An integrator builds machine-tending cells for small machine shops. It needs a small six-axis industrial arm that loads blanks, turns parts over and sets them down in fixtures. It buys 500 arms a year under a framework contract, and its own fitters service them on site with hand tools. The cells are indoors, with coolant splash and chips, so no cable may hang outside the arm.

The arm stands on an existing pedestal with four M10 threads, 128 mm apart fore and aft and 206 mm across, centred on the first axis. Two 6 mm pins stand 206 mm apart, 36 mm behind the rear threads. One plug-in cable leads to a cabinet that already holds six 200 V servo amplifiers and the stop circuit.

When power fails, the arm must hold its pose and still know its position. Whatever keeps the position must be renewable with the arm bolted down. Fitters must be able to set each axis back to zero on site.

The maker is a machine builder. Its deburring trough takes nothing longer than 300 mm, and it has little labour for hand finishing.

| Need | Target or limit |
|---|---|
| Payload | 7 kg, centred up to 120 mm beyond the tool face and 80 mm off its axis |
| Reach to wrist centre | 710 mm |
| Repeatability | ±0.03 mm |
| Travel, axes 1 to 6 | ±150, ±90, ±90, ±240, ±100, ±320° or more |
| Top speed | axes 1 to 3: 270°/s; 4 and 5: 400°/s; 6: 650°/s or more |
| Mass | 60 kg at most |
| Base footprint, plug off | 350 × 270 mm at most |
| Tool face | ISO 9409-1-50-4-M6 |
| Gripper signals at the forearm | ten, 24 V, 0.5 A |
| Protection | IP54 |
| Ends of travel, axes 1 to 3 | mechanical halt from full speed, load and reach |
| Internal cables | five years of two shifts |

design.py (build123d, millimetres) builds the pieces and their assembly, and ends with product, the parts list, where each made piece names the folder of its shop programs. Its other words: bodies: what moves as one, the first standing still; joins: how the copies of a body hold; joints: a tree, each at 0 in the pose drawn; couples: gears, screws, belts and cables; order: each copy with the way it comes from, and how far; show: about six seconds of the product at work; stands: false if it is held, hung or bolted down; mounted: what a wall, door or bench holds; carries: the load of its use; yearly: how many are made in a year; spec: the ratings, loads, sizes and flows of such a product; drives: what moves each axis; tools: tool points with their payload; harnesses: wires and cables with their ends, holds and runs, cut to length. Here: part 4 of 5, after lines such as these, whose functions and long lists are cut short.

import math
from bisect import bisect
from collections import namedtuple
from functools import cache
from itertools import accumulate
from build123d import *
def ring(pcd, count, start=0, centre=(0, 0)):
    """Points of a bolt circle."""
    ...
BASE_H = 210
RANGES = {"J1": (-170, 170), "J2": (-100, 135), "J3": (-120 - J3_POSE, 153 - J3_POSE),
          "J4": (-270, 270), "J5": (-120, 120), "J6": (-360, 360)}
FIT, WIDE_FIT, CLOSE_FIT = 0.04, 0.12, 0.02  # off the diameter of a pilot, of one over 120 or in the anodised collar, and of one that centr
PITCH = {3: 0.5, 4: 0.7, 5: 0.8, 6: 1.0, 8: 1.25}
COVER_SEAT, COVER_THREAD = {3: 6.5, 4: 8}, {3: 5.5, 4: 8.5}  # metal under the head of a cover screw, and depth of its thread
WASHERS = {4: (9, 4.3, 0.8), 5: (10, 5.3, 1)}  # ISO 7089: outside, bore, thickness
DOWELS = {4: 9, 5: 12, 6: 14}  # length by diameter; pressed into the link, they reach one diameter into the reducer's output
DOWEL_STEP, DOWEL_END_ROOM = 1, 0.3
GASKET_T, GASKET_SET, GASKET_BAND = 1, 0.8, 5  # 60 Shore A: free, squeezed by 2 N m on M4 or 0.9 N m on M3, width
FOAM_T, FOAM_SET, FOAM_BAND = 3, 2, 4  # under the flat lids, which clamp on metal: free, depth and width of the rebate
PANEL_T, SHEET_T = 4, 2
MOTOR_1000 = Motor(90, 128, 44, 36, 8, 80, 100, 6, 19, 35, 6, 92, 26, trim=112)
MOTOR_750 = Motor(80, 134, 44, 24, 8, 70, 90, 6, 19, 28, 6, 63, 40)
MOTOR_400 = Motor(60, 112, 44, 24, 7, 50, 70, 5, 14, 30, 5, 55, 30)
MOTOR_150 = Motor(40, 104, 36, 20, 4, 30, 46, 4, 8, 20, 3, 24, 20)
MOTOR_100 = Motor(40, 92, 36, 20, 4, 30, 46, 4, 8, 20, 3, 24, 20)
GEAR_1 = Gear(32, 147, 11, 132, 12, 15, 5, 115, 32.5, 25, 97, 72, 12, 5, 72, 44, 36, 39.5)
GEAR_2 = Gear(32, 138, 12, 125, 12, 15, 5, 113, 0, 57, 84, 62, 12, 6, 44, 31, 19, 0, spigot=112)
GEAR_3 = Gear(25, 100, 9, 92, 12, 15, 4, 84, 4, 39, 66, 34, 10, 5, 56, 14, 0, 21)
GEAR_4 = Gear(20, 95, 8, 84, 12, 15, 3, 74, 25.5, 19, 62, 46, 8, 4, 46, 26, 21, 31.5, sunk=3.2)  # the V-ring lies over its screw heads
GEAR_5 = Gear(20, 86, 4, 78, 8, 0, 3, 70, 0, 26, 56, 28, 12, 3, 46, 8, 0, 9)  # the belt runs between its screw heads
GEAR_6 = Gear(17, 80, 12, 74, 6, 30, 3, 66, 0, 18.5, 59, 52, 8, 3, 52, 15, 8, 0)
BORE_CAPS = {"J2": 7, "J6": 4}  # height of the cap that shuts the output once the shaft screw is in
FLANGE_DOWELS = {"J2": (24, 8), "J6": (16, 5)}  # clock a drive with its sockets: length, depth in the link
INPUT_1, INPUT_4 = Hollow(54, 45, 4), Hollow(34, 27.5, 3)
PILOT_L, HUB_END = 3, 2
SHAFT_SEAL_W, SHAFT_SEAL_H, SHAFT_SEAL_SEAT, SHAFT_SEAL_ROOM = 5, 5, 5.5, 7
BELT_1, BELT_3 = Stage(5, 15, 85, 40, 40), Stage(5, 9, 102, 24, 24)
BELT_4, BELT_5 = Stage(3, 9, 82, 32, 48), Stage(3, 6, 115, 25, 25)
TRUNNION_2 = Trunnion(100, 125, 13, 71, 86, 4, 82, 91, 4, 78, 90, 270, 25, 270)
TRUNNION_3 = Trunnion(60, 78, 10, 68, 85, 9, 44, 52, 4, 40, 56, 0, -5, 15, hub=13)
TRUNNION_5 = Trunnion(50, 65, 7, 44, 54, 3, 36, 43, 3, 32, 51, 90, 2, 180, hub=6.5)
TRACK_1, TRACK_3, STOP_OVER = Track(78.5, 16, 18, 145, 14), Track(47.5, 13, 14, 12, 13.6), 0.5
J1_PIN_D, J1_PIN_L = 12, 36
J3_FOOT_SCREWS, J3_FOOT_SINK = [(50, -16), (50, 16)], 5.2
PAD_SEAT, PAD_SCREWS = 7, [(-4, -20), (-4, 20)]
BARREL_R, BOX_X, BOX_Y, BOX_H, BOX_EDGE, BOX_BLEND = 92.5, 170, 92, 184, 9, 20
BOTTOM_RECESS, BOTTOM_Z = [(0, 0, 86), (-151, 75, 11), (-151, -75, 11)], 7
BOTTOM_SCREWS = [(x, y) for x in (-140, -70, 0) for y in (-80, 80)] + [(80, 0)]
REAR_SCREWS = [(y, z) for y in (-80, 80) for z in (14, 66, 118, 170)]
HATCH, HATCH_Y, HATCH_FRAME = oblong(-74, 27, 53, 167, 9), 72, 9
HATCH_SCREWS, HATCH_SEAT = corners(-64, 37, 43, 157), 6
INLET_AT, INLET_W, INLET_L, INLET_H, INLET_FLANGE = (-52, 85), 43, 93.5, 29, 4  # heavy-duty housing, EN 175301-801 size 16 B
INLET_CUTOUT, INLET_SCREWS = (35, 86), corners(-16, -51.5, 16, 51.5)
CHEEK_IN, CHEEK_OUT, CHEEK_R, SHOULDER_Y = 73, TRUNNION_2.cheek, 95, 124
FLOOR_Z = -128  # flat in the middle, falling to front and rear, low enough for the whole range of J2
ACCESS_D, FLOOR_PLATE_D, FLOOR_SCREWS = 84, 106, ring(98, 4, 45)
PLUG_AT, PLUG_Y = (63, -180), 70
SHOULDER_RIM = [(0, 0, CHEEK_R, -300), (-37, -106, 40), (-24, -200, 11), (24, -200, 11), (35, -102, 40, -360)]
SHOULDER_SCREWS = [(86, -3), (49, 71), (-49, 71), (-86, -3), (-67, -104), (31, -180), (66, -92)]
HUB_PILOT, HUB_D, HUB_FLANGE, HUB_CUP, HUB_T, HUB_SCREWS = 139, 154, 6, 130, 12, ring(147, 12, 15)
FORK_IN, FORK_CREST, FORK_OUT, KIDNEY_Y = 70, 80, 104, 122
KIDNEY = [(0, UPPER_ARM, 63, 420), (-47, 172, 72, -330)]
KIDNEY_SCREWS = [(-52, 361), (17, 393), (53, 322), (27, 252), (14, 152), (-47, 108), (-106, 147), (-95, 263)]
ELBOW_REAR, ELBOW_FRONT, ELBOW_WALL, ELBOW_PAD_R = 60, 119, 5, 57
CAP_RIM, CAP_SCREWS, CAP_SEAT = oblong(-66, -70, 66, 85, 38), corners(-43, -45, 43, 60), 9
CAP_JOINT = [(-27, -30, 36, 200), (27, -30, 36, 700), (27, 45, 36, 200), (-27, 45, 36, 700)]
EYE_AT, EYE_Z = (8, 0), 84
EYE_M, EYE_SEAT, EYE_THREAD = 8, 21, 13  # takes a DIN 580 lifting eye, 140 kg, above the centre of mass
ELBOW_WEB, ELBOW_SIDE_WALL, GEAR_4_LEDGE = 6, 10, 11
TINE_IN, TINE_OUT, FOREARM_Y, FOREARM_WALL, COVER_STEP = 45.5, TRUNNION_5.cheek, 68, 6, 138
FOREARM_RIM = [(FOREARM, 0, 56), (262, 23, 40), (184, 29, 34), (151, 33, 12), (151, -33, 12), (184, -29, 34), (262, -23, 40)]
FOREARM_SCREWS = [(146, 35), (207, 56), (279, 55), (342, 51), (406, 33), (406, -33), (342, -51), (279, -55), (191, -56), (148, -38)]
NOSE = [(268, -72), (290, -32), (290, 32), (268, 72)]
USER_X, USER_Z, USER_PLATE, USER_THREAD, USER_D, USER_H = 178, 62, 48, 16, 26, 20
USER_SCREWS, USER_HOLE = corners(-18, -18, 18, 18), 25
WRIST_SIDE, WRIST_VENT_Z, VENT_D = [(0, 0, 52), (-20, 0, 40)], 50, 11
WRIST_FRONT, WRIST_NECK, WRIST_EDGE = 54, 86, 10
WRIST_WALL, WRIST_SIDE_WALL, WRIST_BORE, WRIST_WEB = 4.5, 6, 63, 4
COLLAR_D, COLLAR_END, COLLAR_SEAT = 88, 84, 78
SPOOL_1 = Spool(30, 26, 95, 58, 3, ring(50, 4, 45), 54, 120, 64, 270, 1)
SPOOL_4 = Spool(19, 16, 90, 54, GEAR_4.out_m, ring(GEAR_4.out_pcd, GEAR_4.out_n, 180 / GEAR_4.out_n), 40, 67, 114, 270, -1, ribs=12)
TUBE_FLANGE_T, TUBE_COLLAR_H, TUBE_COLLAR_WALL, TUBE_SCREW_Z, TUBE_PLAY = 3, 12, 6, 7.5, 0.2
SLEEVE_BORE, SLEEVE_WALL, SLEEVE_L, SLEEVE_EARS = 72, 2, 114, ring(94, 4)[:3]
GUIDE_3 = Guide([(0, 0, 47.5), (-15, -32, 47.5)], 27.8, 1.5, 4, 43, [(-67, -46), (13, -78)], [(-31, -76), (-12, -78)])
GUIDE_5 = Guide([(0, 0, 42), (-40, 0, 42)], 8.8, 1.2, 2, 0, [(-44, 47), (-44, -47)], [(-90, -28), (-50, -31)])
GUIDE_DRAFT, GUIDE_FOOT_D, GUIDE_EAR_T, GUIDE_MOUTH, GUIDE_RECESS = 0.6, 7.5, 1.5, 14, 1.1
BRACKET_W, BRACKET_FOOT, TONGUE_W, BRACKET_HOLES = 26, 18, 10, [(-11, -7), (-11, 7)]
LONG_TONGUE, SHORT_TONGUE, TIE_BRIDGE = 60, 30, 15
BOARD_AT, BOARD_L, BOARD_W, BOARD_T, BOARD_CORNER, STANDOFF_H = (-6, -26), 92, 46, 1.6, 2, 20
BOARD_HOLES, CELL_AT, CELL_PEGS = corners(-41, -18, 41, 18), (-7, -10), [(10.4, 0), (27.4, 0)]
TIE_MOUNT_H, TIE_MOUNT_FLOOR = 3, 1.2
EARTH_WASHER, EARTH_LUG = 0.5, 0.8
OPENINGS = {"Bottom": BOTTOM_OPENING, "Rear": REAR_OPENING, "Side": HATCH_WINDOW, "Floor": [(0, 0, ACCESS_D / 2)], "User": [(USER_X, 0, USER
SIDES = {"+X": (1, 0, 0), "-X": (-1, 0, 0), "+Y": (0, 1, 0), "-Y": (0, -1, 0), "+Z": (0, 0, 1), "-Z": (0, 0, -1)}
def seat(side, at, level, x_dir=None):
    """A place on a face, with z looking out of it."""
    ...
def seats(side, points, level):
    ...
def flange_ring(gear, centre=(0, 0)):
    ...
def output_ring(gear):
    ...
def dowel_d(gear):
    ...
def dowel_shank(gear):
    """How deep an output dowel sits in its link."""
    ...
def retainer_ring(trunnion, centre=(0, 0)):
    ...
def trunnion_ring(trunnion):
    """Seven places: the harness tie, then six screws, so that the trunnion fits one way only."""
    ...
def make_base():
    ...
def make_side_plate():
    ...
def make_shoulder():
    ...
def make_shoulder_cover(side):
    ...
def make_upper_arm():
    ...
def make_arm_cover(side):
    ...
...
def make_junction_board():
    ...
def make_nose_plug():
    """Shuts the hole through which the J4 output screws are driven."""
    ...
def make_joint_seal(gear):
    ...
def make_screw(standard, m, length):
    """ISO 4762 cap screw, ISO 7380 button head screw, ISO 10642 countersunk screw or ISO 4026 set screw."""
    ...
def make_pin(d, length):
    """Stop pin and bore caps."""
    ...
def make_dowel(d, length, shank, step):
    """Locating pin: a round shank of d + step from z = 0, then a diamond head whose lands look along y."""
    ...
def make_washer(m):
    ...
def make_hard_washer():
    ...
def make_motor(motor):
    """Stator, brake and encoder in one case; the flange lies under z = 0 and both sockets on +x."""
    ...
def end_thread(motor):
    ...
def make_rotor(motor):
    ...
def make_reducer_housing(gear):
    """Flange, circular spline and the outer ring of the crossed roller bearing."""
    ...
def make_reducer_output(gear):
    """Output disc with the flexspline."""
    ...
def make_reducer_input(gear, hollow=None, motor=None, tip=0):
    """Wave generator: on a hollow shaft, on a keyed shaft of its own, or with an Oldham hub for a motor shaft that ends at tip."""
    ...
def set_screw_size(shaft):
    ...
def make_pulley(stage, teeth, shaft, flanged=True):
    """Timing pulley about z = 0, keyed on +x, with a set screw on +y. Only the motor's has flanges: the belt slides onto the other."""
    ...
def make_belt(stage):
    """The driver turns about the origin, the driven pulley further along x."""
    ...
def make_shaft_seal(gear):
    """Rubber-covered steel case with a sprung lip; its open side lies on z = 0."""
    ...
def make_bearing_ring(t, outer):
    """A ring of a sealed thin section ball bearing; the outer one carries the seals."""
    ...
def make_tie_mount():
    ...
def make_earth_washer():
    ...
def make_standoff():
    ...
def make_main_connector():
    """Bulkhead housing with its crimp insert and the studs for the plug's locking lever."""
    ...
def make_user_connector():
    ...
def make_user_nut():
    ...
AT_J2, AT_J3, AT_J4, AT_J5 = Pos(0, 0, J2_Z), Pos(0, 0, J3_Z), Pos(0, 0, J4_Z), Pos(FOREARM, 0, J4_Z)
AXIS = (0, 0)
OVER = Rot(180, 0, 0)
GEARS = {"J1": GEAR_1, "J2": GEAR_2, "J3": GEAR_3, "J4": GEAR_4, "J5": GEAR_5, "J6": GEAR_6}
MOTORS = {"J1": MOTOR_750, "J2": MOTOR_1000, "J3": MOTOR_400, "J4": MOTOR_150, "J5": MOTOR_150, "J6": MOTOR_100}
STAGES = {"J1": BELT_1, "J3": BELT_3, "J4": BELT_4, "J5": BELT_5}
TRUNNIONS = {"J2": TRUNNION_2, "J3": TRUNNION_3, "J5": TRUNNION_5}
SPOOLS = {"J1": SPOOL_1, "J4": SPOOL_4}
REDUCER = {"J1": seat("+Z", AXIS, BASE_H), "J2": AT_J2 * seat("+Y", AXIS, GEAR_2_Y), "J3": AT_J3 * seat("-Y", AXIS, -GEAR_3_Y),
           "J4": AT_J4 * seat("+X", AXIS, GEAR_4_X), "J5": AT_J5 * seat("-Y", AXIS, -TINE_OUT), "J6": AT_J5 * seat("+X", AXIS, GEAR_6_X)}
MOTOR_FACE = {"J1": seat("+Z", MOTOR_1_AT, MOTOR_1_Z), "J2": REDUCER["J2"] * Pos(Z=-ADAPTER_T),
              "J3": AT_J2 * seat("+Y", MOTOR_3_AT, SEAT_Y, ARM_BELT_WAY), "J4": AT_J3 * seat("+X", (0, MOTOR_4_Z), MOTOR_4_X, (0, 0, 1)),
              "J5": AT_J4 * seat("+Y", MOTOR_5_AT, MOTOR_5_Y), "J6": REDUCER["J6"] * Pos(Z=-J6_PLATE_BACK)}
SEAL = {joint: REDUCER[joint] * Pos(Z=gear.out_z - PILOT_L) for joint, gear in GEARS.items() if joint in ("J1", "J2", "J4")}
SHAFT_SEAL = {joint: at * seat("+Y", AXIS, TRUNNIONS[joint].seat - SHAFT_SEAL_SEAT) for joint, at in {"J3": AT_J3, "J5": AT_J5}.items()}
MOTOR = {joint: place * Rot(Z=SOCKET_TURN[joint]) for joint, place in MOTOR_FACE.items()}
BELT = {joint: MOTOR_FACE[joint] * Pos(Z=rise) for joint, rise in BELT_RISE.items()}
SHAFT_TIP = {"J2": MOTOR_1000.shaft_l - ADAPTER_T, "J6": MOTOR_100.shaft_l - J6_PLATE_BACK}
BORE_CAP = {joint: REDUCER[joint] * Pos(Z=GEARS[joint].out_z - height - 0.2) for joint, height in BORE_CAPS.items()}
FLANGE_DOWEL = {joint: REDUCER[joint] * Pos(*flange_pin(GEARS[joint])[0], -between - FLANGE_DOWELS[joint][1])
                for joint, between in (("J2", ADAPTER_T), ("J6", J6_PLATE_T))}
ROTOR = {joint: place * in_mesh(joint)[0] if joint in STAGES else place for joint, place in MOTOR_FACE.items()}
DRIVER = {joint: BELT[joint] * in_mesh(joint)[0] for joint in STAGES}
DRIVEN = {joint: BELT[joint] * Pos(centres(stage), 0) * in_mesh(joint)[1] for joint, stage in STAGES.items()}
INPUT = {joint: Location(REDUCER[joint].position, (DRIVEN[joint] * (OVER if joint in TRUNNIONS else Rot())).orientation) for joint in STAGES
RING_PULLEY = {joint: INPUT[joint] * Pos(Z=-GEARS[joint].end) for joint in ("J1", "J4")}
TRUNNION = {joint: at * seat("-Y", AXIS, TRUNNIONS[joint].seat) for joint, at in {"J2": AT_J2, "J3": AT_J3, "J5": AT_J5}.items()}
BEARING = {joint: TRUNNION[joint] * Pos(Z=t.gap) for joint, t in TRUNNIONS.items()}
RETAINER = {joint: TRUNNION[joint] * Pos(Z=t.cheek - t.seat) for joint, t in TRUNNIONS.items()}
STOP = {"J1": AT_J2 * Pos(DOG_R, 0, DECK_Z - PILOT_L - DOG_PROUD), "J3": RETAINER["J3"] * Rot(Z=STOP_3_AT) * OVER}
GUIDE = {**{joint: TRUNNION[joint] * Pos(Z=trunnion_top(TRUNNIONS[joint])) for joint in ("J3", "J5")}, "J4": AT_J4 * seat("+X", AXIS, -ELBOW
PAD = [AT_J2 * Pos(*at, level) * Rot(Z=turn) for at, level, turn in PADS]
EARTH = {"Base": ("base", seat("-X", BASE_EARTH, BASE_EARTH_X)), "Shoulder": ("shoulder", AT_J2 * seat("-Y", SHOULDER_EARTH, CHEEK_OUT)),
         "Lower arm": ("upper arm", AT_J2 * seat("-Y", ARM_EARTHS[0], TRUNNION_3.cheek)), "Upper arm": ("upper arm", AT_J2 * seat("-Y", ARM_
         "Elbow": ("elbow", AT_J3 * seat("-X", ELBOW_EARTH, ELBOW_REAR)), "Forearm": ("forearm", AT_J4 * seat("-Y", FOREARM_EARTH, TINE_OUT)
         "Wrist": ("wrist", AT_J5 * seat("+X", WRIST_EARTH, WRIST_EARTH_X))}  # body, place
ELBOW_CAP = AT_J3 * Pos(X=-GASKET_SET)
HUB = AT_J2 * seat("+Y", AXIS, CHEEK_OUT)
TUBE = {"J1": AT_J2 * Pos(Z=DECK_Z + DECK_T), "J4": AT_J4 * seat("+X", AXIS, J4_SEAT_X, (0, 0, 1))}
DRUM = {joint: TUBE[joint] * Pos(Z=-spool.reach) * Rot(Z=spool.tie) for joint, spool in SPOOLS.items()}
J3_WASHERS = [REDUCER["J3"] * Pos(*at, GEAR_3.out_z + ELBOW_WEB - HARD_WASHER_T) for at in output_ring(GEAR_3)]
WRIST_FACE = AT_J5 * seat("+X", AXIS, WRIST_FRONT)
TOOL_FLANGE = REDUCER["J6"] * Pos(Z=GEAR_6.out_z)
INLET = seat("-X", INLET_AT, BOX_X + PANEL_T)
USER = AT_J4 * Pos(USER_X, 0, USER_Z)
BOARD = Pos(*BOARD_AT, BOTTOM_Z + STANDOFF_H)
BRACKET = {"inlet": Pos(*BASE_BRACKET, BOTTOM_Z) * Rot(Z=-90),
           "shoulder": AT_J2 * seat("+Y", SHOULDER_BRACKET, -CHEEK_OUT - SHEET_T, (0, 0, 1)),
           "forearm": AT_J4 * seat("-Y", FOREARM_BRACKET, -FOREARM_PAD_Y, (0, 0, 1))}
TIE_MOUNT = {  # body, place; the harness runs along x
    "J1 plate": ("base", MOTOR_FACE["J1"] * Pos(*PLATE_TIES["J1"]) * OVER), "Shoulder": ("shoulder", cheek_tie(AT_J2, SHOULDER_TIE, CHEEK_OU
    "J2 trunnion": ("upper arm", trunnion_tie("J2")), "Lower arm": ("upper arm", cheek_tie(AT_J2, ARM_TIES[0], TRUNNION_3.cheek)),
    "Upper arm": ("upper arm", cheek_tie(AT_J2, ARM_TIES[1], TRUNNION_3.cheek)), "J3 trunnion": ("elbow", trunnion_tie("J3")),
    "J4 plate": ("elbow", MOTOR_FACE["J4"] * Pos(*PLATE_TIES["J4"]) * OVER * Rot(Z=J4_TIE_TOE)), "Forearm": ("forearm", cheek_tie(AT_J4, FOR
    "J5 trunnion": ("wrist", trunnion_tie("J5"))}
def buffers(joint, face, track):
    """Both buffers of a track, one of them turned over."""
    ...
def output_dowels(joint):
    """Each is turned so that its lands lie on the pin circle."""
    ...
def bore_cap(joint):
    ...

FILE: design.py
def gaskets(at, level):
    """Both gaskets of a pair of covers, midway between rim and cover."""
    middle = level + GASKET_SET / 2
    return [at * seat("-Y", AXIS, way * middle - GASKET_T / 2) for way in (1, -1)]


def on(place, points, z, turn=Rot()):
    """Screws whose heads bear at height z of a place."""
    return [place * Pos(*at, z) * turn for at in points]


def cover_screws(at, side, points, level):
    return [at * place for place in seats(side, points, level + GASKET_SET)]


def motor_screws(joint):
    return on(MOTOR[joint], ring(MOTORS[joint].pcd, 4, 45), -MOTORS[joint].flange, OVER)


def plate_washers(joint):
    """They lie on the slots of a motor plate, on the side from which it is reached."""
    mount = MOUNTS[joint]
    return on(MOTOR_FACE[joint], mount.slots, mount.thickness) if joint in TRUNNIONS else on(MOTOR_FACE[joint], mount.slots, 0, OVER)


def plate_screws(joint):
    return [place * Pos(Z=WASHERS[MOUNTS[joint].m][2]) for place in plate_washers(joint)]


def set_screw(pulley, shaft):
    m, length = set_screw_size(shaft)
    return "ISO4026", m, length, [pulley * seat("+Y", AXIS, shaft / 2 + length)]


def trunnion_screws(joint):
    return on(TRUNNION[joint], trunnion_ring(TRUNNIONS[joint])[1:], trunnion_screw_seat(TRUNNIONS[joint]))


def retainer_screws(joint):
    return on(RETAINER[joint], retainer_ring(TRUNNIONS[joint]), retainer_top(TRUNNIONS[joint]) - 0.09)


def tube_screw(joint):
    return "ISO4026", 4, TUBE_COLLAR_WALL, [TUBE[joint] * seat("+Y", (0, TUBE_SCREW_Z), SPOOLS[joint].d / 2 + TUBE_COLLAR_WALL)]


CAP, BUTTON, FLUSH = "ISO4762", "ISO7380", "ISO10642"
SCREWS = {  # body, standard, thread, length, places
    "Bottom cover screw": ("base", BUTTON, 4, 10, seats("-Z", BOTTOM_SCREWS, PANEL_T - BOTTOM_Z)),
    "Rear panel screw": ("base", BUTTON, 4, 10, seats("-X", REAR_SCREWS, BOX_X + PANEL_T)),
    "Main connector screw": ("base", CAP, 4, 8, on(INLET, INLET_SCREWS, INLET_FLANGE)),
    "Side plate screw": ("base", CAP, 4, 12, seats("-Y", HATCH_SCREWS, HATCH_Y + HATCH_SEAT)),
    "Base bracket screw": ("base", CAP, 3, 6, seats("+Z", BASE_BRACKET_SCREWS, BOTTOM_Z + SHEET_T)),
    "Board screw": ("base", CAP, 3, 6, on(BOARD, BOARD_HOLES, BOARD_T)),
    **{f"{name} earth screw": (body, CAP, 4, 8, on(place, [AXIS], EARTH_WASHER + EARTH_LUG)) for name, (body, place) in EARTH.items()},
    **{f"{name} tie mount screw": (body, BUTTON, 3, 6, on(place, [AXIS], TIE_MOUNT_FLOOR)) for name, (body, place) in TIE_MOUNT.items()},
    "J1 flange screw": ("base", CAP, 5, 20, on(REDUCER["J1"], flange_ring(GEAR_1), GEAR_1.flange)),
    "J1 motor screw": ("base", CAP, 6, 16, motor_screws("J1")),
    "J1 plate screw": ("base", CAP, 5, 16, plate_screws("J1")),
    "J1 pulley screw": ("J1 input", CAP, 4, 20, on(RING_PULLEY["J1"], ring(INPUT_1.pcd, 6), ring_pulley_back(BELT_1), OVER)),
    "J1 set screw": ("J1 rotor", *set_screw(DRIVER["J1"], MOTOR_750.shaft)),
    "J1 output screw": ("shoulder", CAP, 5, 20, on(TUBE["J1"], output_ring(GEAR_1), 0)),
    "J1 tube screw": ("shoulder", CAP, 3, 10, on(TUBE["J1"], SPOOL_1.holes, TUBE_FLANGE_T)),
    "J1 tube set screw": ("shoulder", *tube_screw("J1")),
    "Stop pad screw": ("shoulder", BUTTON, 5, 16, [screw for place in PAD for screw in on(place, PAD_SCREWS, PAD_SEAT)]),
    "Floor plate screw": ("shoulder", BUTTON, 3, 8, on(AT_J2, FLOOR_SCREWS, FLOOR_Z)),
    "Transport screw": ("shoulder", CAP, 6, 8, [AT_J2 * seat("-Y", PLUG_AT, PLUG_Y)]),
    "Shoulder bracket screw": ("shoulder", BUTTON, 3, 8, on(BRACKET["shoulder"], BRACKET_HOLES, 0, OVER)),
    "Hub screw": ("shoulder", CAP, 4, 16, on(HUB, HUB_SCREWS, HUB_FLANGE)),
    "J2 output screw": ("shoulder", CAP, 6, 16, on(HUB, output_ring(GEAR_2), HUB_SEAT)),
    "Right shoulder cover screw": ("shoulder", CAP, 4, 16, cover_screws(AT_J2, "-Y", SHOULDER_SCREWS, CHEEK_OUT + COVER_SEAT[4])),
    "Left shoulder cover screw": ("shoulder", CAP, 4, 16, cover_screws(AT_J2, "+Y", SHOULDER_SCREWS, CHEEK_OUT + COVER_SEAT[4])),
    "J2 flange screw": ("upper arm", CAP, 5, 30, on(REDUCER["J2"], flange_ring(GEAR_2), GEAR_2.flange)),
    "J2 motor screw": ("upper arm", CAP, 6, 16, motor_screws("J2")),
    "J2 shaft screw": ("J2 rotor", CAP, 5, 12, on(REDUCER["J2"], [AXIS], SHAFT_TIP["J2"] + HUB_END)),
    "J2 trunnion screw": ("upper arm", BUTTON, 4, 25, trunnion_screws("J2")),
    "J2 retainer screw": ("shoulder", FLUSH, 3, 12, retainer_screws("J2")),
    "J3 flange screw": ("upper arm", CAP, 4, 16, on(REDUCER["J3"], flange_ring(GEAR_3), 0, OVER)),
    "J3 motor screw": ("upper arm", CAP, 5, 12, motor_screws("J3")),
    "J3 plate screw": ("upper arm", CAP, 4, 12, plate_screws("J3")),
    "J3 set screw": ("J3 rotor", *set_screw(DRIVER["J3"], MOTOR_400.shaft)),
    "J3 input set screw": ("J3 input", *set_screw(DRIVEN["J3"], GEAR_3.shaft)),
    "Right arm cover screw": ("upper arm", CAP, 4, 16, cover_screws(AT_J2, "-Y", KIDNEY_SCREWS, FORK_OUT + COVER_SEAT[4])),
    "Left arm cover screw": ("upper arm", CAP, 4, 16, cover_screws(AT_J2, "+Y", KIDNEY_SCREWS, FORK_OUT + COVER_SEAT[4])),
    "J3 output screw": ("elbow", CAP, 5, 16, on(REDUCER["J3"], output_ring(GEAR_3), GEAR_3.out_z + ELBOW_WEB)),
    "J3 trunnion screw": ("elbow", BUTTON, 4, 25, trunnion_screws("J3")),
    "J3 retainer screw": ("upper arm", FLUSH, 3, 12, retainer_screws("J3")),
    "J3 stop screw": ("upper arm", CAP, 5, 10, on(STOP["J3"], J3_FOOT_SCREWS, J3_FOOT_SINK, OVER)),
    "J3 guide screw": ("upper arm", BUTTON, 3, 12, on(GUIDE["J3"], GUIDE_3.feet, GUIDE_EAR_T)),
    "J4 guide screw": ("elbow", BUTTON, 3, 8, on(GUIDE["J4"], SLEEVE_EARS, 0, OVER)),
    "J5 guide screw": ("forearm", BUTTON, 3, 8, on(GUIDE["J5"], GUIDE_5.feet, GUIDE_EAR_T)),
    "J4 flange screw": ("elbow", CAP, 3, 12, on(REDUCER["J4"], flange_ring(GEAR_4), GEAR_4.flange - GEAR_4.sunk)),
    "J4 motor screw": ("elbow", CAP, 4, 8, motor_screws("J4")),
    "J4 plate screw": ("elbow", CAP, 4, 12, plate_screws("J4")),
    "J4 pulley screw": ("J4 input", CAP, 3, 12, on(RING_PULLEY["J4"], ring(INPUT_4.pcd, 6), ring_pulley_back(BELT_4), OVER)),
    "J4 set screw": ("J4 rotor", *set_screw(DRIVER["J4"], MOTOR_150.shaft)),
    "Elbow cap screw": ("elbow", CAP, 4, 16, [ELBOW_CAP * place for place in seats("-X", CAP_SCREWS, ELBOW_REAR + CAP_SEAT)]),
    "Elbow vent screw": ("elbow", BUTTON, EYE_M, 10, on(AT_J3, [EYE_AT], EYE_Z)),
    "J4 output screw": ("forearm", CAP, 4, 35, on(TUBE["J4"], SPOOL_4.holes, TUBE_FLANGE_T)),
    "J4 tube set screw": ("forearm", *tube_screw("J4")),
    "J5 flange screw": ("forearm", BUTTON, 3, 8, on(REDUCER["J5"], flange_ring(GEAR_5), 0, OVER)),
    "J5 motor screw": ("forearm", CAP, 4, 8, motor_screws("J5")),
    "J5 plate screw": ("forearm", CAP, 4, 12, plate_screws("J5")),
    "J5 set screw": ("J5 rotor", *set_screw(DRIVER["J5"], MOTOR_150.shaft)),
    "J5 input set screw": ("J5 input", *set_screw(DRIVEN["J5"], GEAR_5.shaft)),
    "Forearm bracket screw": ("forearm", CAP, 3, 10, on(BRACKET["forearm"], BRACKET_HOLES, SHEET_T)),
    "User plate screw": ("forearm", BUTTON, 3, 6, on(USER, USER_SCREWS, SHEET_T)),
    "Right forearm cover screw": ("forearm", CAP, 3, 12, cover_screws(AT_J4, "-Y", FOREARM_SCREWS, TINE_OUT + COVER_SEAT[3])),
    "Left forearm cover screw": ("forearm", CAP, 3, 12, cover_screws(AT_J4, "+Y", FOREARM_SCREWS, TINE_OUT + COVER_SEAT[3])),
    "J5 output screw": ("wrist", CAP, 3, 10, on(REDUCER["J5"], output_ring(GEAR_5), GEAR_5.out_z + WRIST_WEB)),
    "J5 trunnion screw": ("wrist", BUTTON, 3, 16, trunnion_screws("J5")),
    "J5 retainer screw": ("forearm", FLUSH, 3, 10, retainer_screws("J5")),
    "J6 motor screw": ("wrist", CAP, 4, 12, motor_screws("J6")),
    "J6 shaft screw": ("J6 rotor", BUTTON, 3, 8, on(REDUCER["J6"], [AXIS], SHAFT_TIP["J6"] + HUB_END)),
    "Collar screw": ("wrist", CAP, 3, 30, on(WRIST_FACE, flange_ring(GEAR_6), COLLAR_SEAT - WRIST_FRONT)),
    "Wrist vent screw": ("wrist", BUTTON, 4, 5, on(AT_J5, [AXIS], WRIST_VENT_Z)),
    "Tool flange screw": ("flange", CAP, 3, 12, on(TOOL_FLANGE, output_ring(GEAR_6), FLANGE_SEAT)),
}


def fitted(name):
    _, standard, m, length, places = SCREWS[name]
    return [place * make_screw(standard, m, length) for place in places]


if __name__ == "__main__":
    assembly = Compound(children=[
        Location() * make_base(),  # Base-1
        Location() * make_side_plate(),  # Side plate-1
        Pos(Z=BOTTOM_Z - PANEL_T) * make_bottom_cover(),  # Bottom cover-1
        seat("+X", AXIS, -BOX_X - PANEL_T) * make_rear_panel(),  # Rear panel-1
        INLET * make_main_connector(),  # Main connector-1
        BOARD * make_junction_board(),  # Junction board-1
        *[place * make_standoff() for place in seats("+Z", STANDOFFS, BOTTOM_Z)],  # Standoff
        Pos(Z=BOTTOM_Z + FOAM_SET - FOAM_T) * make_foam_gasket("Bottom"),  # Bottom gasket-1
        seat("+X", AXIS, FOAM_SET - FOAM_T - BOX_X) * make_foam_gasket("Rear"),  # Rear gasket-1
        seat("-Y", AXIS, HATCH_Y - FOAM_SET) * make_foam_gasket("Side"),  # Side gasket-1
        AT_J2 * Pos(Z=FLOOR_Z - SHEET_T - FOAM_SET) * make_foam_gasket("Floor"),  # Floor gasket-1
        AT_J4 * Pos(Z=USER_Z - FOAM_SET) * make_foam_gasket("User"),  # User gasket-1
        *[place * make_earth_washer() for _, place in EARTH.values()],  # Earth lock washer
        Pos(Z=BASE_H - TRACK_1.depth) * Rot(Z=180) * make_stop_slider(),  # Stop slider-1
        *[place * make_buffer(TRACK_1) for place in buffers("J1", REDUCER["J1"], TRACK_1)],  # J1 buffer
        AT_J2 * make_shoulder(),  # Shoulder-1
        AT_J2 * make_shoulder_cover("-Y"),  # Right shoulder cover-1
        AT_J2 * make_shoulder_cover("+Y"),  # Left shoulder cover-1
        *[place * make_gasket(SHOULDER_RIM, 4, SHOULDER_SCREWS) for place in gaskets(AT_J2, CHEEK_OUT)],  # Shoulder gasket
        AT_J2 * Pos(Z=FLOOR_Z - SHEET_T) * make_floor_plate(),  # Floor plate-1
        STOP["J1"] * make_pin(J1_PIN_D, J1_PIN_L),  # J1 stop pin-1
        *[place * make_stop_pad() for place in PAD],  # Stop pad
        STOP["J3"] * make_j3_stop_pin(),  # J3 stop pin-1
        *[place * make_buffer(TRACK_3) for place in buffers("J3", TRUNNION["J3"], TRACK_3)],  # J3 buffer
        HUB * make_j2_hub(),  # J2 hub-1
        AT_J2 * make_upper_arm(),  # Upper arm-1
        AT_J2 * make_arm_cover("-Y"),  # Right arm cover-1
        AT_J2 * make_arm_cover("+Y"),  # Left arm cover-1
        *[place * make_gasket(KIDNEY, 4, KIDNEY_SCREWS) for place in gaskets(AT_J2, FORK_OUT)],  # Arm gasket
        AT_J3 * make_elbow(),  # Elbow-1
        ELBOW_CAP * make_elbow_cap(),  # Elbow cap-1
        AT_J3 * seat("+X", AXIS, -ELBOW_REAR - (GASKET_SET + GASKET_T) / 2) * make_gasket(CAP_JOINT, 4, CAP_SCREWS),  # Elbow gasket-1
        AT_J4 * make_forearm(),  # Forearm-1
        AT_J4 * make_forearm_cover("-Y"),  # Right forearm cover-1
        AT_J4 * make_forearm_cover("+Y"),  # Left forearm cover-1
        *[place * make_gasket(FOREARM_RIM, 3, FOREARM_SCREWS) for place in gaskets(AT_J4, TINE_OUT)],  # Forearm gasket
        AT_J4 * seat("+X", AXIS, NOSE[1][0]) * make_nose_plug(),  # Blanking grommet-1
        USER * make_user_plate(),  # User plate-1
        USER * Pos(Z=SHEET_T) * make_user_connector(),  # User connector-1
        USER * make_user_nut(),  # User connector nut-1
        AT_J5 * make_wrist(),  # Wrist-1
        REDUCER["J6"] * OVER * make_j6_plate(),  # J6 plate-1
        WRIST_FACE * make_collar(),  # Collar-1
        TOOL_FLANGE * make_tool_flange(),  # Tool flange-1
        *output_dowels("J1"),  # J1 output dowel
        *output_dowels("J2"),  # J2 output dowel
        *output_dowels("J3"),  # J3 output dowel
        *output_dowels("J4"),  # J4 output dowel
        *output_dowels("J5"),  # J5 output dowel
        *output_dowels("J6"),  # J6 output dowel
        FLANGE_DOWEL["J2"] * make_dowel(GEAR_2.m, *FLANGE_DOWELS["J2"], DOWEL_STEP),  # J2 flange dowel-1
        FLANGE_DOWEL["J6"] * make_dowel(GEAR_6.m, *FLANGE_DOWELS["J6"], DOWEL_STEP),  # J6 flange dowel-1
        BORE_CAP["J2"] * bore_cap("J2"),  # J2 bore cap-1
        BORE_CAP["J6"] * bore_cap("J6"),  # J6 bore cap-1
        MOTOR["J1"] * make_motor(MOTOR_750),  # J1 motor-1
        ROTOR["J1"] * make_rotor(MOTOR_750),  # J1 motor rotor-1
        REDUCER["J1"] * make_reducer_housing(GEAR_1),  # J1 reducer-1
        REDUCER["J1"] * make_reducer_output(GEAR_1),  # J1 reducer output-1
        INPUT["J1"] * make_reducer_input(GEAR_1, INPUT_1),  # J1 wave generator-1
        SEAL["J1"] * make_joint_seal(GEAR_1),  # J1 seal-1
        MOTOR_FACE["J1"] * make_motor_plate("J1"),  # J1 motor plate-1
        BELT["J1"] * make_belt(BELT_1),  # J1 belt-1
        MOTOR["J2"] * make_motor(MOTOR_1000),  # J2 motor-1
        ROTOR["J2"] * make_rotor(MOTOR_1000),  # J2 motor rotor-1
        REDUCER["J2"] * make_reducer_housing(GEAR_2),  # J2 reducer-1
        REDUCER["J2"] * make_reducer_output(GEAR_2),  # J2 reducer output-1
        REDUCER["J2"] * make_reducer_input(GEAR_2, motor=MOTOR_1000, tip=SHAFT_TIP["J2"]),  # J2 wave generator-1
        SEAL["J2"] * make_joint_seal(GEAR_2),  # J2 seal-1
        TRUNNION["J2"] * make_trunnion(TRUNNION_2),  # J2 trunnion-1
        BEARING["J2"] * make_bearing_ring(TRUNNION_2, outer=False),  # J2 bearing inner ring-1
        BEARING["J2"] * make_bearing_ring(TRUNNION_2, outer=True),  # J2 bearing outer ring-1
        RETAINER["J2"] * make_retainer(TRUNNION_2),  # J2 retainer-1
        MOTOR["J3"] * make_motor(MOTOR_400),  # J3 motor-1
        ROTOR["J3"] * make_rotor(MOTOR_400),  # J3 motor rotor-1
        REDUCER["J3"] * make_reducer_housing(GEAR_3),  # J3 reducer-1
        REDUCER["J3"] * make_reducer_output(GEAR_3),  # J3 reducer output-1
        INPUT["J3"] * make_reducer_input(GEAR_3),  # J3 wave generator-1
        SHAFT_SEAL["J3"] * make_shaft_seal(GEAR_3),  # J3 seal-1
        MOTOR_FACE["J3"] * make_motor_plate("J3"),  # J3 motor plate-1
        BELT["J3"] * make_belt(BELT_3),  # J3 belt-1
        TRUNNION["J3"] * make_trunnion(TRUNNION_3),  # J3 trunnion-1
        BEARING["J3"] * make_bearing_ring(TRUNNION_3, outer=False),  # J3 bearing inner ring-1
        BEARING["J3"] * make_bearing_ring(TRUNNION_3, outer=True),  # J3 bearing outer ring-1
        RETAINER["J3"] * make_retainer(TRUNNION_3),  # J3 retainer-1
        MOTOR["J4"] * make_motor(MOTOR_150),  # J4 motor-1
        ROTOR["J4"] * make_rotor(MOTOR_150),  # J4 motor rotor-1
        REDUCER["J4"] * make_reducer_housing(GEAR_4),  # J4 reducer-1
        REDUCER["J4"] * make_reducer_output(GEAR_4),  # J4 reducer output-1
        INPUT["J4"] * make_reducer_input(GEAR_4, INPUT_4),  # J4 wave generator-1
        SEAL["J4"] * make_joint_seal(GEAR_4),  # J4 seal-1
        MOTOR_FACE["J4"] * make_motor_plate("J4"),  # J4 motor plate-1
        BELT["J4"] * make_belt(BELT_4),  # J4 belt-1
        MOTOR["J5"] * make_motor(MOTOR_150),  # J5 motor-1
        ROTOR["J5"] * make_rotor(MOTOR_150),  # J5 motor rotor-1
        REDUCER["J5"] * make_reducer_housing(GEAR_5),  # J5 reducer-1
        REDUCER["J5"] * make_reducer_output(GEAR_5),  # J5 reducer output-1
        INPUT["J5"] * make_reducer_input(GEAR_5),  # J5 wave generator-1
        SHAFT_SEAL["J5"] * make_shaft_seal(GEAR_5),  # J5 seal-1
        MOTOR_FACE["J5"] * make_motor_plate("J5"),  # J5 motor plate-1
        BELT["J5"] * make_belt(BELT_5),  # J5 belt-1
        TRUNNION["J5"] * make_trunnion(TRUNNION_5),  # J5 trunnion-1
        BEARING["J5"] * make_bearing_ring(TRUNNION_5, outer=False),  # J5 bearing inner ring-1
        BEARING["J5"] * make_bearing_ring(TRUNNION_5, outer=True),  # J5 bearing outer ring-1
        RETAINER["J5"] * make_retainer(TRUNNION_5),  # J5 retainer-1
        MOTOR["J6"] * make_motor(MOTOR_100),  # J6 motor-1
        ROTOR["J6"] * make_rotor(MOTOR_100),  # J6 motor rotor-1
        REDUCER["J6"] * make_reducer_housing(GEAR_6),  # J6 reducer-1
        REDUCER["J6"] * make_reducer_output(GEAR_6),  # J6 reducer output-1
        REDUCER["J6"] * make_reducer_input(GEAR_6, motor=MOTOR_100, tip=SHAFT_TIP["J6"]),  # J6 wave generator-1
        REDUCER["J2"] * OVER * make_j2_adapter(),  # J2 adapter-1
        DRIVER["J1"] * make_pulley(BELT_1, BELT_1.driver, MOTOR_750.shaft),  # J1 motor pulley-1
        DRIVER["J3"] * make_pulley(BELT_3, BELT_3.driver, MOTOR_400.shaft),  # J3 motor pulley-1
        DRIVER["J4"] * make_pulley(BELT_4, BELT_4.driver, MOTOR_150.shaft),  # J4 motor pulley-1
        DRIVER["J5"] * make_pulley(BELT_5, BELT_5.driver, MOTOR_150.shaft),  # J5 motor pulley-1
        RING_PULLEY["J1"] * make_ring_pulley(BELT_1, GEAR_1, INPUT_1),  # J1 input pulley-1
        DRIVEN["J3"] * make_pulley(BELT_3, BELT_3.driven, GEAR_3.shaft, flanged=False),  # J3 input pulley-1
        RING_PULLEY["J4"] * make_ring_pulley(BELT_4, GEAR_4, INPUT_4),  # J4 input pulley-1
        DRIVEN["J5"] * make_pulley(BELT_5, BELT_5.driven, GEAR_5.shaft, flanged=False),  # J5 input pulley-1
        TUBE["J1"] * OVER * make_tube_collar(SPOOL_1),  # J1 tube collar-1
        TUBE["J1"] * make_cable_tube(SPOOL_1),  # J1 cable tube-1
        DRUM["J1"] * make_cable_drum(SPOOL_1),  # J1 cable drum-1
        TUBE["J4"] * OVER * make_tube_collar(SPOOL_4),  # J4 tube collar-1
        TUBE["J4"] * make_cable_tube(SPOOL_4),  # J4 cable tube-1
        DRUM["J4"] * make_cable_drum(SPOOL_4),  # J4 cable drum-1

        GUIDE["J3"] * make_cable_guide(GUIDE_3, TRUNNION_3),  # J3 cable guide-1
        GUIDE["J4"] * make_cable_sleeve(),  # J4 cable guide-1
        GUIDE["J5"] * make_cable_guide(GUIDE_5, TRUNNION_5),  # J5 cable guide-1
        *[BRACKET[where] * make_cable_bracket(LONG_TONGUE) for where in ("inlet", "forearm")],  # Long cable bracket
        BRACKET["shoulder"] * make_cable_bracket(SHORT_TONGUE),  # Short cable bracket-1
        *[place * make_tie_mount() for _, place in TIE_MOUNT.values()],  # Tie mount
        *[place * make_washer(MOUNTS["J1"].m) for place in plate_washers("J1")],  # J1 plate washer
        *[place * make_washer(MOUNTS["J3"].m) for place in plate_washers("J3")],  # J3 plate washer
        *[place * make_washer(MOUNTS["J4"].m) for place in plate_washers("J4")],  # J4 plate washer
        *[place * make_washer(MOUNTS["J5"].m) for place in plate_washers("J5")],  # J5 plate washer
        *[place * make_hard_washer() for place in J3_WASHERS],  # J3 output washer
        *fitted("Bottom cover screw"),  # Bottom cover screw
        *fitted("Rear panel screw"),  # Rear panel screw
        *fitted("Main connector screw"),  # Main connector screw
        *fitted("Side plate screw"),  # Side plate screw
        *fitted("Base bracket screw"),  # Base bracket screw
        *fitted("Board screw"),  # Board screw
        *fitted("Base earth screw"),  # Base earth screw
        *fitted("Shoulder earth screw"),  # Shoulder earth screw
        *fitted("Lower arm earth screw"),  # Lower arm earth screw
        *fitted("Upper arm earth screw"),  # Upper arm earth screw
        *fitted("Elbow earth screw"),  # Elbow earth screw
        *fitted("Forearm earth screw"),  # Forearm earth screw
        *fitted("Wrist earth screw"),  # Wrist earth screw
        *fitted("J1 plate tie mount screw"),  # J1 plate tie mount screw
        *fitted("Shoulder tie mount screw"),  # Shoulder tie mount screw
        *fitted("J2 trunnion tie mount screw"),  # J2 trunnion tie mount screw
        *fitted("Lower arm tie mount screw"),  # Lower arm tie mount screw
        *fitted("Upper arm tie mount screw"),  # Upper arm tie mount screw
        *fitted("J3 trunnion tie mount screw"),  # J3 trunnion tie mount screw
        *fitted("J4 plate tie mount screw"),  # J4 plate tie mount screw
        *fitted("Forearm tie mount screw"),  # Forearm tie mount screw
        *fitted("J5 trunnion tie mount screw"),  # J5 trunnion tie mount screw
        *fitted("J1 tube set screw"),  # J1 tube set screw
        *fitted("J4 tube set screw"),  # J4 tube set screw
        *fitted("Stop pad screw"),  # Stop pad screw
        *fitted("J1 flange screw"),  # J1 flange screw
        *fitted("J1 motor screw"),  # J1 motor screw
        *fitted("J1 plate screw"),  # J1 plate screw
        *fitted("J1 pulley screw"),  # J1 pulley screw
        *fitted("J1 set screw"),  # J1 set screw
        *fitted("J1 output screw"),  # J1 output screw
        *fitted("J1 tube screw"),  # J1 tube screw
        *fitted("Floor plate screw"),  # Floor plate screw
        *fitted("Transport screw"),  # Transport screw
        *fitted("Shoulder bracket screw"),  # Shoulder bracket screw
        *fitted("Hub screw"),  # Hub screw
        *fitted("J2 output screw"),  # J2 output screw
        *fitted("Right shoulder cover screw"),  # Right shoulder cover screw
        *fitted("Left shoulder cover screw"),  # Left shoulder cover screw
        *fitted("J2 flange screw"),  # J2 flange screw
        *fitted("J2 motor screw"),  # J2 motor screw
        *fitted("J2 shaft screw"),  # J2 shaft screw
        *fitted("J2 trunnion screw"),  # J2 trunnion screw
        *fitted("J2 retainer screw"),  # J2 retainer screw
        *fitted("J3 flange screw"),  # J3 flange screw
        *fitted("J3 motor screw"),  # J3 motor screw
        *fitted("J3 plate screw"),  # J3 plate screw
        *fitted("J3 set screw"),  # J3 set screw
        *fitted("J3 input set screw"),  # J3 input set screw
        *fitted("Right arm cover screw"),  # Right arm cover screw
        *fitted("Left arm cover screw"),  # Left arm cover screw
        *fitted("J3 output screw"),  # J3 output screw
        *fitted("J3 trunnion screw"),  # J3 trunnion screw
        *fitted("J3 retainer screw"),  # J3 retainer screw
        *fitted("J3 stop screw"),  # J3 stop screw
        *fitted("J3 guide screw"),  # J3 guide screw
        *fitted("J4 guide screw"),  # J4 guide screw
        *fitted("J5 guide screw"),  # J5 guide screw
        *fitted("J4 flange screw"),  # J4 flange screw
        *fitted("J4 motor screw"),  # J4 motor screw
        *fitted("J4 plate screw"),  # J4 plate screw
        *fitted("J4 pulley screw"),  # J4 pulley screw
        *fitted("J4 set screw"),  # J4 set screw
        *fitted("Elbow cap screw"),  # Elbow cap screw
        *fitted("Elbow vent screw"),  # Elbow vent screw
        *fitted("J4 output screw"),  # J4 output screw
        *fitted("J5 flange screw"),  # J5 flange screw
        *fitted("J5 motor screw"),  # J5 motor screw
        *fitted("J5 plate screw"),  # J5 plate screw
        *fitted("J5 set screw"),  # J5 set screw
        *fitted("J5 input set screw"),  # J5 input set screw
        *fitted("Forearm bracket screw"),  # Forearm bracket screw
        *fitted("User plate screw"),  # User plate screw
        *fitted("Right forearm cover screw"),  # Right forearm cover screw
        *fitted("Left forearm cover screw"),  # Left forearm cover screw
        *fitted("J5 output screw"),  # J5 output screw
        *fitted("J5 trunnion screw"),  # J5 trunnion screw
        *fitted("J5 retainer screw"),  # J5 retainer screw
        *fitted("J6 motor screw"),  # J6 motor screw
        *fitted("J6 shaft screw"),  # J6 shaft screw
        *fitted("Collar screw"),  # Collar screw
        *fitted("Wrist vent screw"),  # Wrist vent screw
        *fitted("Tool flange screw"),  # Tool flange screw
    ])


# ======== How it works and goes together

LINKS = ["base", "shoulder", "upper arm", "elbow", "forearm", "wrist", "flange"]
JOINT_AXIS = {"J1": "+Z", "J2": "+Y", "J3": "+Y", "J4": "+X", "J5": "+Y", "J6": "+X"}
JOINT_AT = {"J1": Pos(Z=BASE_H), "J2": AT_J2, "J3": AT_J3, "J4": AT_J4, "J5": AT_J5, "J6": AT_J5}
CARRIER = {"J1": "base", "J2": "upper arm", "J3": "upper arm", "J4": "elbow", "J5": "forearm", "J6": "wrist"}  # of motor and reducer
OUTPUT_ON = {"J1": "shoulder", "J2": "shoulder", "J3": "elbow", "J4": "forearm", "J5": "wrist", "J6": "flange"}
OUTPUT_PIECE = {"J1": "Shoulder-1", "J2": "J2 hub-1", "J3": "Elbow-1", "J4": "Forearm-1", "J5": "Wrist-1", "J6": "Tool flange-1"}
# A drive gives what its reducer bears or what its motor gives at 70 % efficiency, whichever is less; a motor's peak is three times its rating.
# J4 loses a sixth more in the seals of its hollow shaft. Rated torque holds to 3000 rpm; top speed is for short moves.
# At full stretch, with the payload 146 mm off the flange, J2 holds 147 N m, J3 66, J4 and J5 17; J6 holds 6.9 with it 100 mm off the axis.
# At top speed the size 32 gears turn at 4750 and 4040 rpm (4800 allowed in grease), the size 25 at 5050 (5600), the others at 6330 at most (6500).
Rating = namedtuple("Rating", "build ratio rated peak speed grams")
RATINGS = {"J1": Rating("hollow unit", 80, 118, 304, 356.25, (2900, 850, 400)), "J2": Rating("high-torque motor-shaft unit", 80, 153, 395, 303, (2200, 750, 250)),
           "J3": Rating("high-torque input-shaft unit", 80, 71, 178, 378.75, (950, 400, 200)), "J4": Rating("hollow unit", 50, 21, 56, 475, (950, 280, 130)),
           "J5": Rating("flat input-shaft unit", 80, 24, 51, 475, (400, 170, 80)), "J6": Rating("flat motor-shaft unit", 50, 11, 23, 760, (220, 150, 50))}
Servo = namedtuple("Servo", "watts torque rpm amps wire plug grams build", defaults=("stock",))
SERVOS = {MOTOR_1000: Servo(1000, 3.18, 5000, 4.9, "AWG20", "Micro-Fit 2x3", (2650, 650), "flat type built to order"),
          MOTOR_750: Servo(750, 2.39, 6000, 4.2, "AWG20", "Micro-Fit 2x3", (2350, 550), "stock frame with short shaft"),
          MOTOR_400: Servo(400, 1.27, 6000, 2.6, "AWG22", "Micro-Fit 2x3", (1320, 280)), MOTOR_150: Servo(150, 0.48, 6500, 1.5, "AWG24", "Nano-Fit 2x3", (600, 110)),
          MOTOR_100: Servo(100, 0.32, 6500, 1.0, "AWG24", "Nano-Fit 2x3", (520, 90))}
WHITE = "#f1f4ec paint"
CAST, BAR, PANEL = "aluminium A356", "aluminium 6061-T6", "steel DC01"  # the foundry solution treats and ages the six links to T6
SHAFT_STEEL, PLATE_STEEL, STAINLESS = "steel C45", "mild steel S235", "stainless steel 303"
TOUGH_STEEL, URETHANE = "alloy steel 42CrMo4", "rubber"  # bar as sold, quenched and tempered; press-cured polyurethane rubber, 95 Shore A


def point(place, *local):
    return [round(v, 3) for v in (place * Pos(*local)).position] if local else [round(v, 3) for v in place.position]


def way(place, local=(0, 0, 1)):
    return [round(v, 6) for v in (place * Pos(*local)).position - place.position]


def copies(name):
    return [f"{name}-{k + 1}" for k in range(len(SCREWS[name][-1]))]


def pair(name):
    return [f"{name}-1", f"{name}-2"]


def washers(joint):
    return [f"{joint} plate washer-{k + 1}" for k in range(len(MOUNTS[joint].slots))]


def threads(m, points, start, end, male=False, pitch=None):
    return [{"male": male, "d": m, "pitch": pitch or PITCH[m], "from": [*at, start], "to": [*at, end]} for at in points]


def made(material, finish, *names):
    return {name: {"folder": name.lower().replace(" ", "_"), "material": material, "finish": finish} for name in names}


def bought(name, material, finish, grams, **more):
    return {"bought": name, "material": material, "finish": finish, "grams": grams, **more}


def bought_pin(name, pin):
    return bought(name, "bearing steel", "bright steel", round(pin.volume * 7.85e-3, 1))


def bought_dowel(d, length, shank, step):
    return bought_pin(f"hardened diamond locating pin {d} x {length}, shank {d + step} m6 x {shank}, head {d - FIT:g}", make_dowel(d, length, shank, step))


def bought_pulley(stage, teeth, shaft, flanged=True):
    m = set_screw_size(shaft)[0]
    grams = round((math.pi * (tip_radius(stage, teeth) ** 2 - shaft**2 / 4)) * (stage.width + 2) * 2.7e-3)
    return bought(f"timing pulley HTD {stage.pitch}M, {teeth} teeth, {stage.width} mm belt, bore {shaft}, keyway" + ", flanged" * flanged,
                  "aluminium 6061", "aluminium", grams,
                  threads=[{"male": False, "d": m, "pitch": PITCH[m], "from": [0, shaft / 2, 0], "to": [0, tip_radius(stage, teeth), 0]}])


def drive_pieces(joint):
    """The bought pieces of one axis."""
    gear, motor, rating, servo = GEARS[joint], MOTORS[joint], RATINGS[joint], SERVOS[MOTORS[joint]]
    reducer = f"strain wave reducer with crossed roller bearing, greased and sealed, {rating.build} size {gear.size}, {rating.ratio} to 1"
    name = (f"AC servo motor {servo.watts} W 200 V, {servo.torque} N m, to {servo.rpm} rpm, {motor.size} mm flange, {motor.length} long "
            f"with 24 V brake and absolute encoder, {servo.build}")
    hollow = {"J1": INPUT_1, "J4": INPUT_4}.get(joint)
    pieces = {
        f"{joint} motor": bought(name, "aluminium", "black paint", servo.grams[0]),
        f"{joint} motor rotor": bought(name, "steel", "bright steel", servo.grams[1],
                                       threads=threads(end_thread(motor), [AXIS], motor.shaft_l, motor.shaft_l - 2.5 * end_thread(motor))),
        f"{joint} reducer": bought(reducer, "alloy steel", "grey steel", rating.grams[0]),
        f"{joint} output dowel": bought_dowel(dowel_d(gear), DOWELS[dowel_d(gear)], dowel_shank(gear), -DOWEL_STEP),
        f"{joint} reducer output": bought(reducer, "bearing steel", "bright steel", rating.grams[1],
                                          threads=threads(gear.out_m, output_ring(gear), gear.out_z, gear.out_z - 2.5 * gear.out_m)),
        f"{joint} wave generator": bought(reducer, "alloy steel", "bright steel", rating.grams[2],
                                          threads=threads(hollow.m, ring(hollow.pcd, 6), -gear.end, 1.65 * hollow.m - gear.end) if hollow else [])}
    if stage := STAGES.get(joint):
        length = stage.teeth * stage.pitch
        pieces[f"{joint} belt"] = bought(f"timing belt HTD {stage.pitch}M, {stage.width} wide, endless, {length} long", "rubber", "black rubber",
                                         round(length * stage.width * stage.pitch / 1350), flexible=True)
        pieces[f"{joint} motor pulley"] = bought_pulley(stage, stage.driver, motor.shaft)
        if not hollow:
            pieces[f"{joint} input pulley"] = bought_pulley(stage, stage.driven, gear.shaft, flanged=False)
    else:
        pieces[f"{joint} flange dowel"] = bought_dowel(gear.m, *FLANGE_DOWELS[joint], DOWEL_STEP)
        pieces[f"{joint} bore cap"] = bought(f"rubber-covered bore cap {gear.shaft + 1} x {BORE_CAPS[joint]}", "rubber NBR", "black rubber", round(gear.shaft**2 / 150))
    if joint in SHAFT_SEAL:
        pieces[f"{joint} seal"] = bought(f"radial shaft seal {gear.body} x {gear.body + 2 * SHAFT_SEAL_W} x {SHAFT_SEAL_H}, rubber-covered, greased lip",
                                         "rubber NBR", "black rubber", round(gear.body / 8))
    if t := TRUNNIONS.get(joint):
        bearing, grams = f"thin section ball bearing {t.d} x {t.od} x {t.width}, sealed", (t.od**2 - t.d**2) * t.width / 235
        pieces[f"{joint} bearing inner ring"] = bought(bearing, "bearing steel", "bright steel", round(0.4 * grams))
        pieces[f"{joint} bearing outer ring"] = bought(bearing, "bearing steel", "bright steel", round(0.6 * grams))
    return pieces


PIECES = {
    **made(CAST, WHITE, "Base", "Side plate", "Shoulder", "Right shoulder cover", "Left shoulder cover", "Upper arm", "Right arm cover",
           "Left arm cover", "Elbow", "Elbow cap", "Forearm", "Right forearm cover", "Left forearm cover", "Wrist"),
    **made(BAR, "aluminium", "J2 hub", "J6 plate", "J1 cable tube", "J4 cable tube", "J1 input pulley", "J4 input pulley",
           "J2 retainer", "J3 retainer", "J5 retainer", "J1 tube collar", "J4 tube collar"),
    **made("PA6", "white plastic", "J1 cable drum", "J4 cable drum", *[f"{joint} cable guide" for joint in GUIDE]),
    **made(TOUGH_STEEL, "blackened steel", "Stop slider", "J3 stop pin"),
    **made(URETHANE, "white rubber", "J1 buffer", "Stop pad", "J3 buffer"),
    **made(BAR, "black anodised", "Collar"),
    **made(SHAFT_STEEL, "blackened steel", "J2 adapter", "J2 trunnion", "J3 trunnion", "J5 trunnion"),
    **made(STAINLESS, "stainless steel", "Tool flange"),
    **made(PANEL, "zinc steel", "User plate"),
    **made(PANEL, "black paint", "Long cable bracket", "Short cable bracket"),
    **made(PANEL, WHITE, "Floor plate"),
    **made(PLATE_STEEL, "zinc steel", "Bottom cover", "Rear panel", *[f"{joint} motor plate" for joint in MOUNTS]),
    **made("silicone", "light grey rubber", "Shoulder gasket", "Arm gasket", "Elbow gasket", "Forearm gasket"),
    **made("foam", "black rubber", *[f"{lid} gasket" for lid in OPENINGS]),  # closed-cell EPDM
    **made("rubber NBR", "black rubber", *[f"{joint} seal" for joint in SEAL]),
    **made("rubber NBR", "white rubber", "Blanking grommet"),
    **made("FR4", "green", "Junction board"),
    **{name: piece for joint in GEARS for name, piece in drive_pieces(joint).items()},
    **{name: {"bought": f"{standard} M{m}x{length}", "finish": "zinc steel"} for name, (_, standard, m, length, _) in SCREWS.items()},
    **{f"{joint} plate washer": {"bought": f"ISO7089 M{mount.m}"} for joint, mount in MOUNTS.items()},
    "J1 stop pin": bought_pin(f"hardened dowel pin DIN 6325, {J1_PIN_D} x {J1_PIN_L}, m6", make_pin(J1_PIN_D, J1_PIN_L)),
    "J3 output washer": bought("hardened small washer ISO 7092 M5, 300 HV", "steel", "zinc steel", 0.3),
    "Earth lock washer": bought("serrated lock washer DIN 6798 A 4.3", "spring steel", "zinc steel", 0.1),
    "Tie mount": bought("screw-on cable tie mount 14 x 9", "PA6", "white plastic", 0.5),
    "Standoff": bought(f"hexagon standoff M3 x {STANDOFF_H}, male and female", "brass", "brass", 2,
                       threads=threads(3, [AXIS], 0, -5, male=True) + threads(3, [AXIS], STANDOFF_H, STANDOFF_H - 6)),
    "Main connector": bought("heavy-duty connector size 16 B, bulkhead housing, insert with 72 crimp contacts and leading earth, 250 V 10 A",
                             "aluminium", "#e3d9a0 paint", 260),
    "User connector": bought("circular connector M17, 12 pins, panel thread M16, 60 V 3 A", "brass", "#7d7068 paint", 38,
                             threads=threads(USER_THREAD, [AXIS], 0, -8, male=True, pitch=1.5)),
    "User connector nut": bought("lock nut M16 x 1.5", "brass", "nickel", 3, threads=threads(USER_THREAD, [AXIS], 0, -3, pitch=1.5)),
}

TIE_COPY = {name: f"Tie mount-{k}" for k, name in enumerate(TIE_MOUNT, 1)}
EARTH_COPY = {name: f"Earth lock washer-{k}" for k, name in enumerate(EARTH, 1)}
J3_WASHER_COPIES = [f"J3 output washer-{k + 1}" for k in range(len(J3_WASHERS))]
BODIES = {
    "base": ["Base-1"],
    "shoulder": ["Shoulder-1", "Right shoulder cover-1", "Left shoulder cover-1", "Shoulder gasket-1", "Shoulder gasket-2", "Floor plate-1",
                 "J1 stop pin-1", *pair("Stop pad"), "J1 tube collar-1", "J1 cable tube-1", "J1 cable drum-1", "J2 hub-1", "J2 bearing outer ring-1",
                 "J2 retainer-1", "Short cable bracket-1", "Floor gasket-1"],
    "upper arm": ["Upper arm-1", "Right arm cover-1", "Left arm cover-1", "Arm gasket-1", "Arm gasket-2", "J2 adapter-1", "J2 trunnion-1",
                  "J2 bearing inner ring-1", "J3 bearing outer ring-1", "J3 retainer-1", "J3 stop pin-1", "J3 cable guide-1"],
    "elbow": ["Elbow-1", "Elbow cap-1", "Elbow gasket-1", "J3 trunnion-1", "J3 bearing inner ring-1", *pair("J3 buffer"), "J3 seal-1", "J4 cable guide-1",
              *J3_WASHER_COPIES],
    "forearm": ["Forearm-1", "Right forearm cover-1", "Left forearm cover-1", "Forearm gasket-1", "Forearm gasket-2", "Blanking grommet-1", "User gasket-1", "User plate-1",
                "User connector-1", "User connector nut-1", "J4 tube collar-1", "J4 cable tube-1", "J4 cable drum-1", "J5 bearing outer ring-1", "J5 retainer-1",
                "Long cable bracket-2", "J5 cable guide-1"],
    "wrist": ["Wrist-1", "J6 plate-1", "Collar-1", "J5 trunnion-1", "J5 bearing inner ring-1", "J5 seal-1"],
    "flange": ["Tool flange-1"],
}
for places, copy in ((TIE_MOUNT, TIE_COPY), (EARTH, EARTH_COPY)):
    for name, (body, _) in places.items():
        BODIES[body].append(copy[name])
JOINTS, COUPLES, DRIVES = [], [], []
for k, joint in enumerate(GEARS):
    axis, carrier, rating = SIDES[JOINT_AXIS[joint]], CARRIER[joint], RATINGS[joint]
    rotor, shaft = f"{joint} rotor", f"{joint} input" if joint in STAGES else f"{joint} rotor"
    BODIES[carrier] += [f"{joint} motor-1", f"{joint} reducer-1"] + [f"{joint} seal-1"] * (joint in SEAL)
    BODIES[OUTPUT_ON[joint]] += [f"{joint} reducer output-1", *pair(f"{joint} output dowel")]
    BODIES[rotor] = [f"{joint} motor rotor-1"]
    BODIES.setdefault(shaft, []).append(f"{joint} wave generator-1")
    JOINTS += [{"name": joint, "type": "hinge", "on": LINKS[k], "moves": LINKS[k + 1], "at": point(JOINT_AT[joint]), "axis": axis, "range": RANGES[joint]},
               {"name": rotor, "type": "hinge", "on": carrier, "moves": rotor, "at": point(MOTOR[joint]), "axis": axis}]
    COUPLES.append({"follows": shaft, "drive": joint, "ratio": rating.ratio * (-1 if carrier == LINKS[k] else 1), "unit": True,
                    "between": [f"{joint} wave generator-1", f"{joint} reducer output-1"]})
    DRIVES.append({"joint": joint, "by": [f"{joint} motor-1", f"{joint} motor rotor-1"], "rated": rating.rated, "peak": rating.peak,
                   "speed": rating.speed, "brake": True})
    if joint in STAGES:
        BODIES[carrier] += [f"{joint} motor plate-1", f"{joint} belt-1", *washers(joint)]
        BODIES[rotor].append(f"{joint} motor pulley-1")
        BODIES[shaft].append(f"{joint} input pulley-1")
        JOINTS.append({"name": shaft, "type": "hinge", "on": carrier, "moves": shaft, "at": point(REDUCER[joint]), "axis": axis})
        COUPLES.append({"follows": rotor, "drive": shaft, "between": [f"{joint} motor pulley-1", f"{joint} input pulley-1"], "belt": f"{joint} belt-1"})
    else:
        BODIES[carrier].append(f"{joint} flange dowel-1")
        BODIES[OUTPUT_ON[joint]].append(f"{joint} bore cap-1")
for name, (body, *_) in SCREWS.items():
    BODIES[body] += copies(name)

JOINS = [
    ["J1 stop pin-1", "Shoulder-1", "press"], ["J3 seal-1", "Elbow-1", "press"], ["J5 seal-1", "Wrist-1", "press"], ["Blanking grommet-1", "Forearm-1", "snap"],
    ["J2 flange dowel-1", "Upper arm-1", "press"], ["J6 flange dowel-1", "Wrist-1", "press"],
    *[[buffer, link, "glue"] for joint, link in (("J1", "Base-1"), ("J3", "Elbow-1")) for buffer in pair(f"{joint} buffer")],  # at the round end
    *[[dowel, OUTPUT_PIECE[joint], "press"] for joint in GEARS for dowel in pair(f"{joint} output dowel")],
    *[[f"{joint} bore cap-1", f"{joint} reducer output-1", "press"] for joint in BORE_CAPS],
    *[[f"{joint} bearing inner ring-1", f"{joint} trunnion-1", "press"] for joint in TRUNNIONS],
    *[[f"{joint} seal-1", f"{joint} reducer-1", "press"] for joint in SEAL],  # stretched on by hand
    *[[f"{joint} cable drum-1", f"{joint} cable tube-1", "glue"] for joint in SPOOLS],
]


def put(names, side=None, travel=0):
    """A step of the order; side is where the copies come from, or their path."""
    step = {"put": [names] if isinstance(names, str) else names}
    if isinstance(side, list):
        return {**step, "path": side}
    return {**step, "from": SIDES[side], "travel": travel} if side else step


def screw_in(name, travel=0):
    *_, length, places = SCREWS[name]
    return {"put": copies(name), "from": way(places[0]), "travel": travel or length + 20}


def reducer(joint):
    return [f"{joint} reducer-1", f"{joint} reducer output-1", f"{joint} wave generator-1"]


def motor(joint):
    return [f"{joint} motor-1", f"{joint} motor rotor-1"]
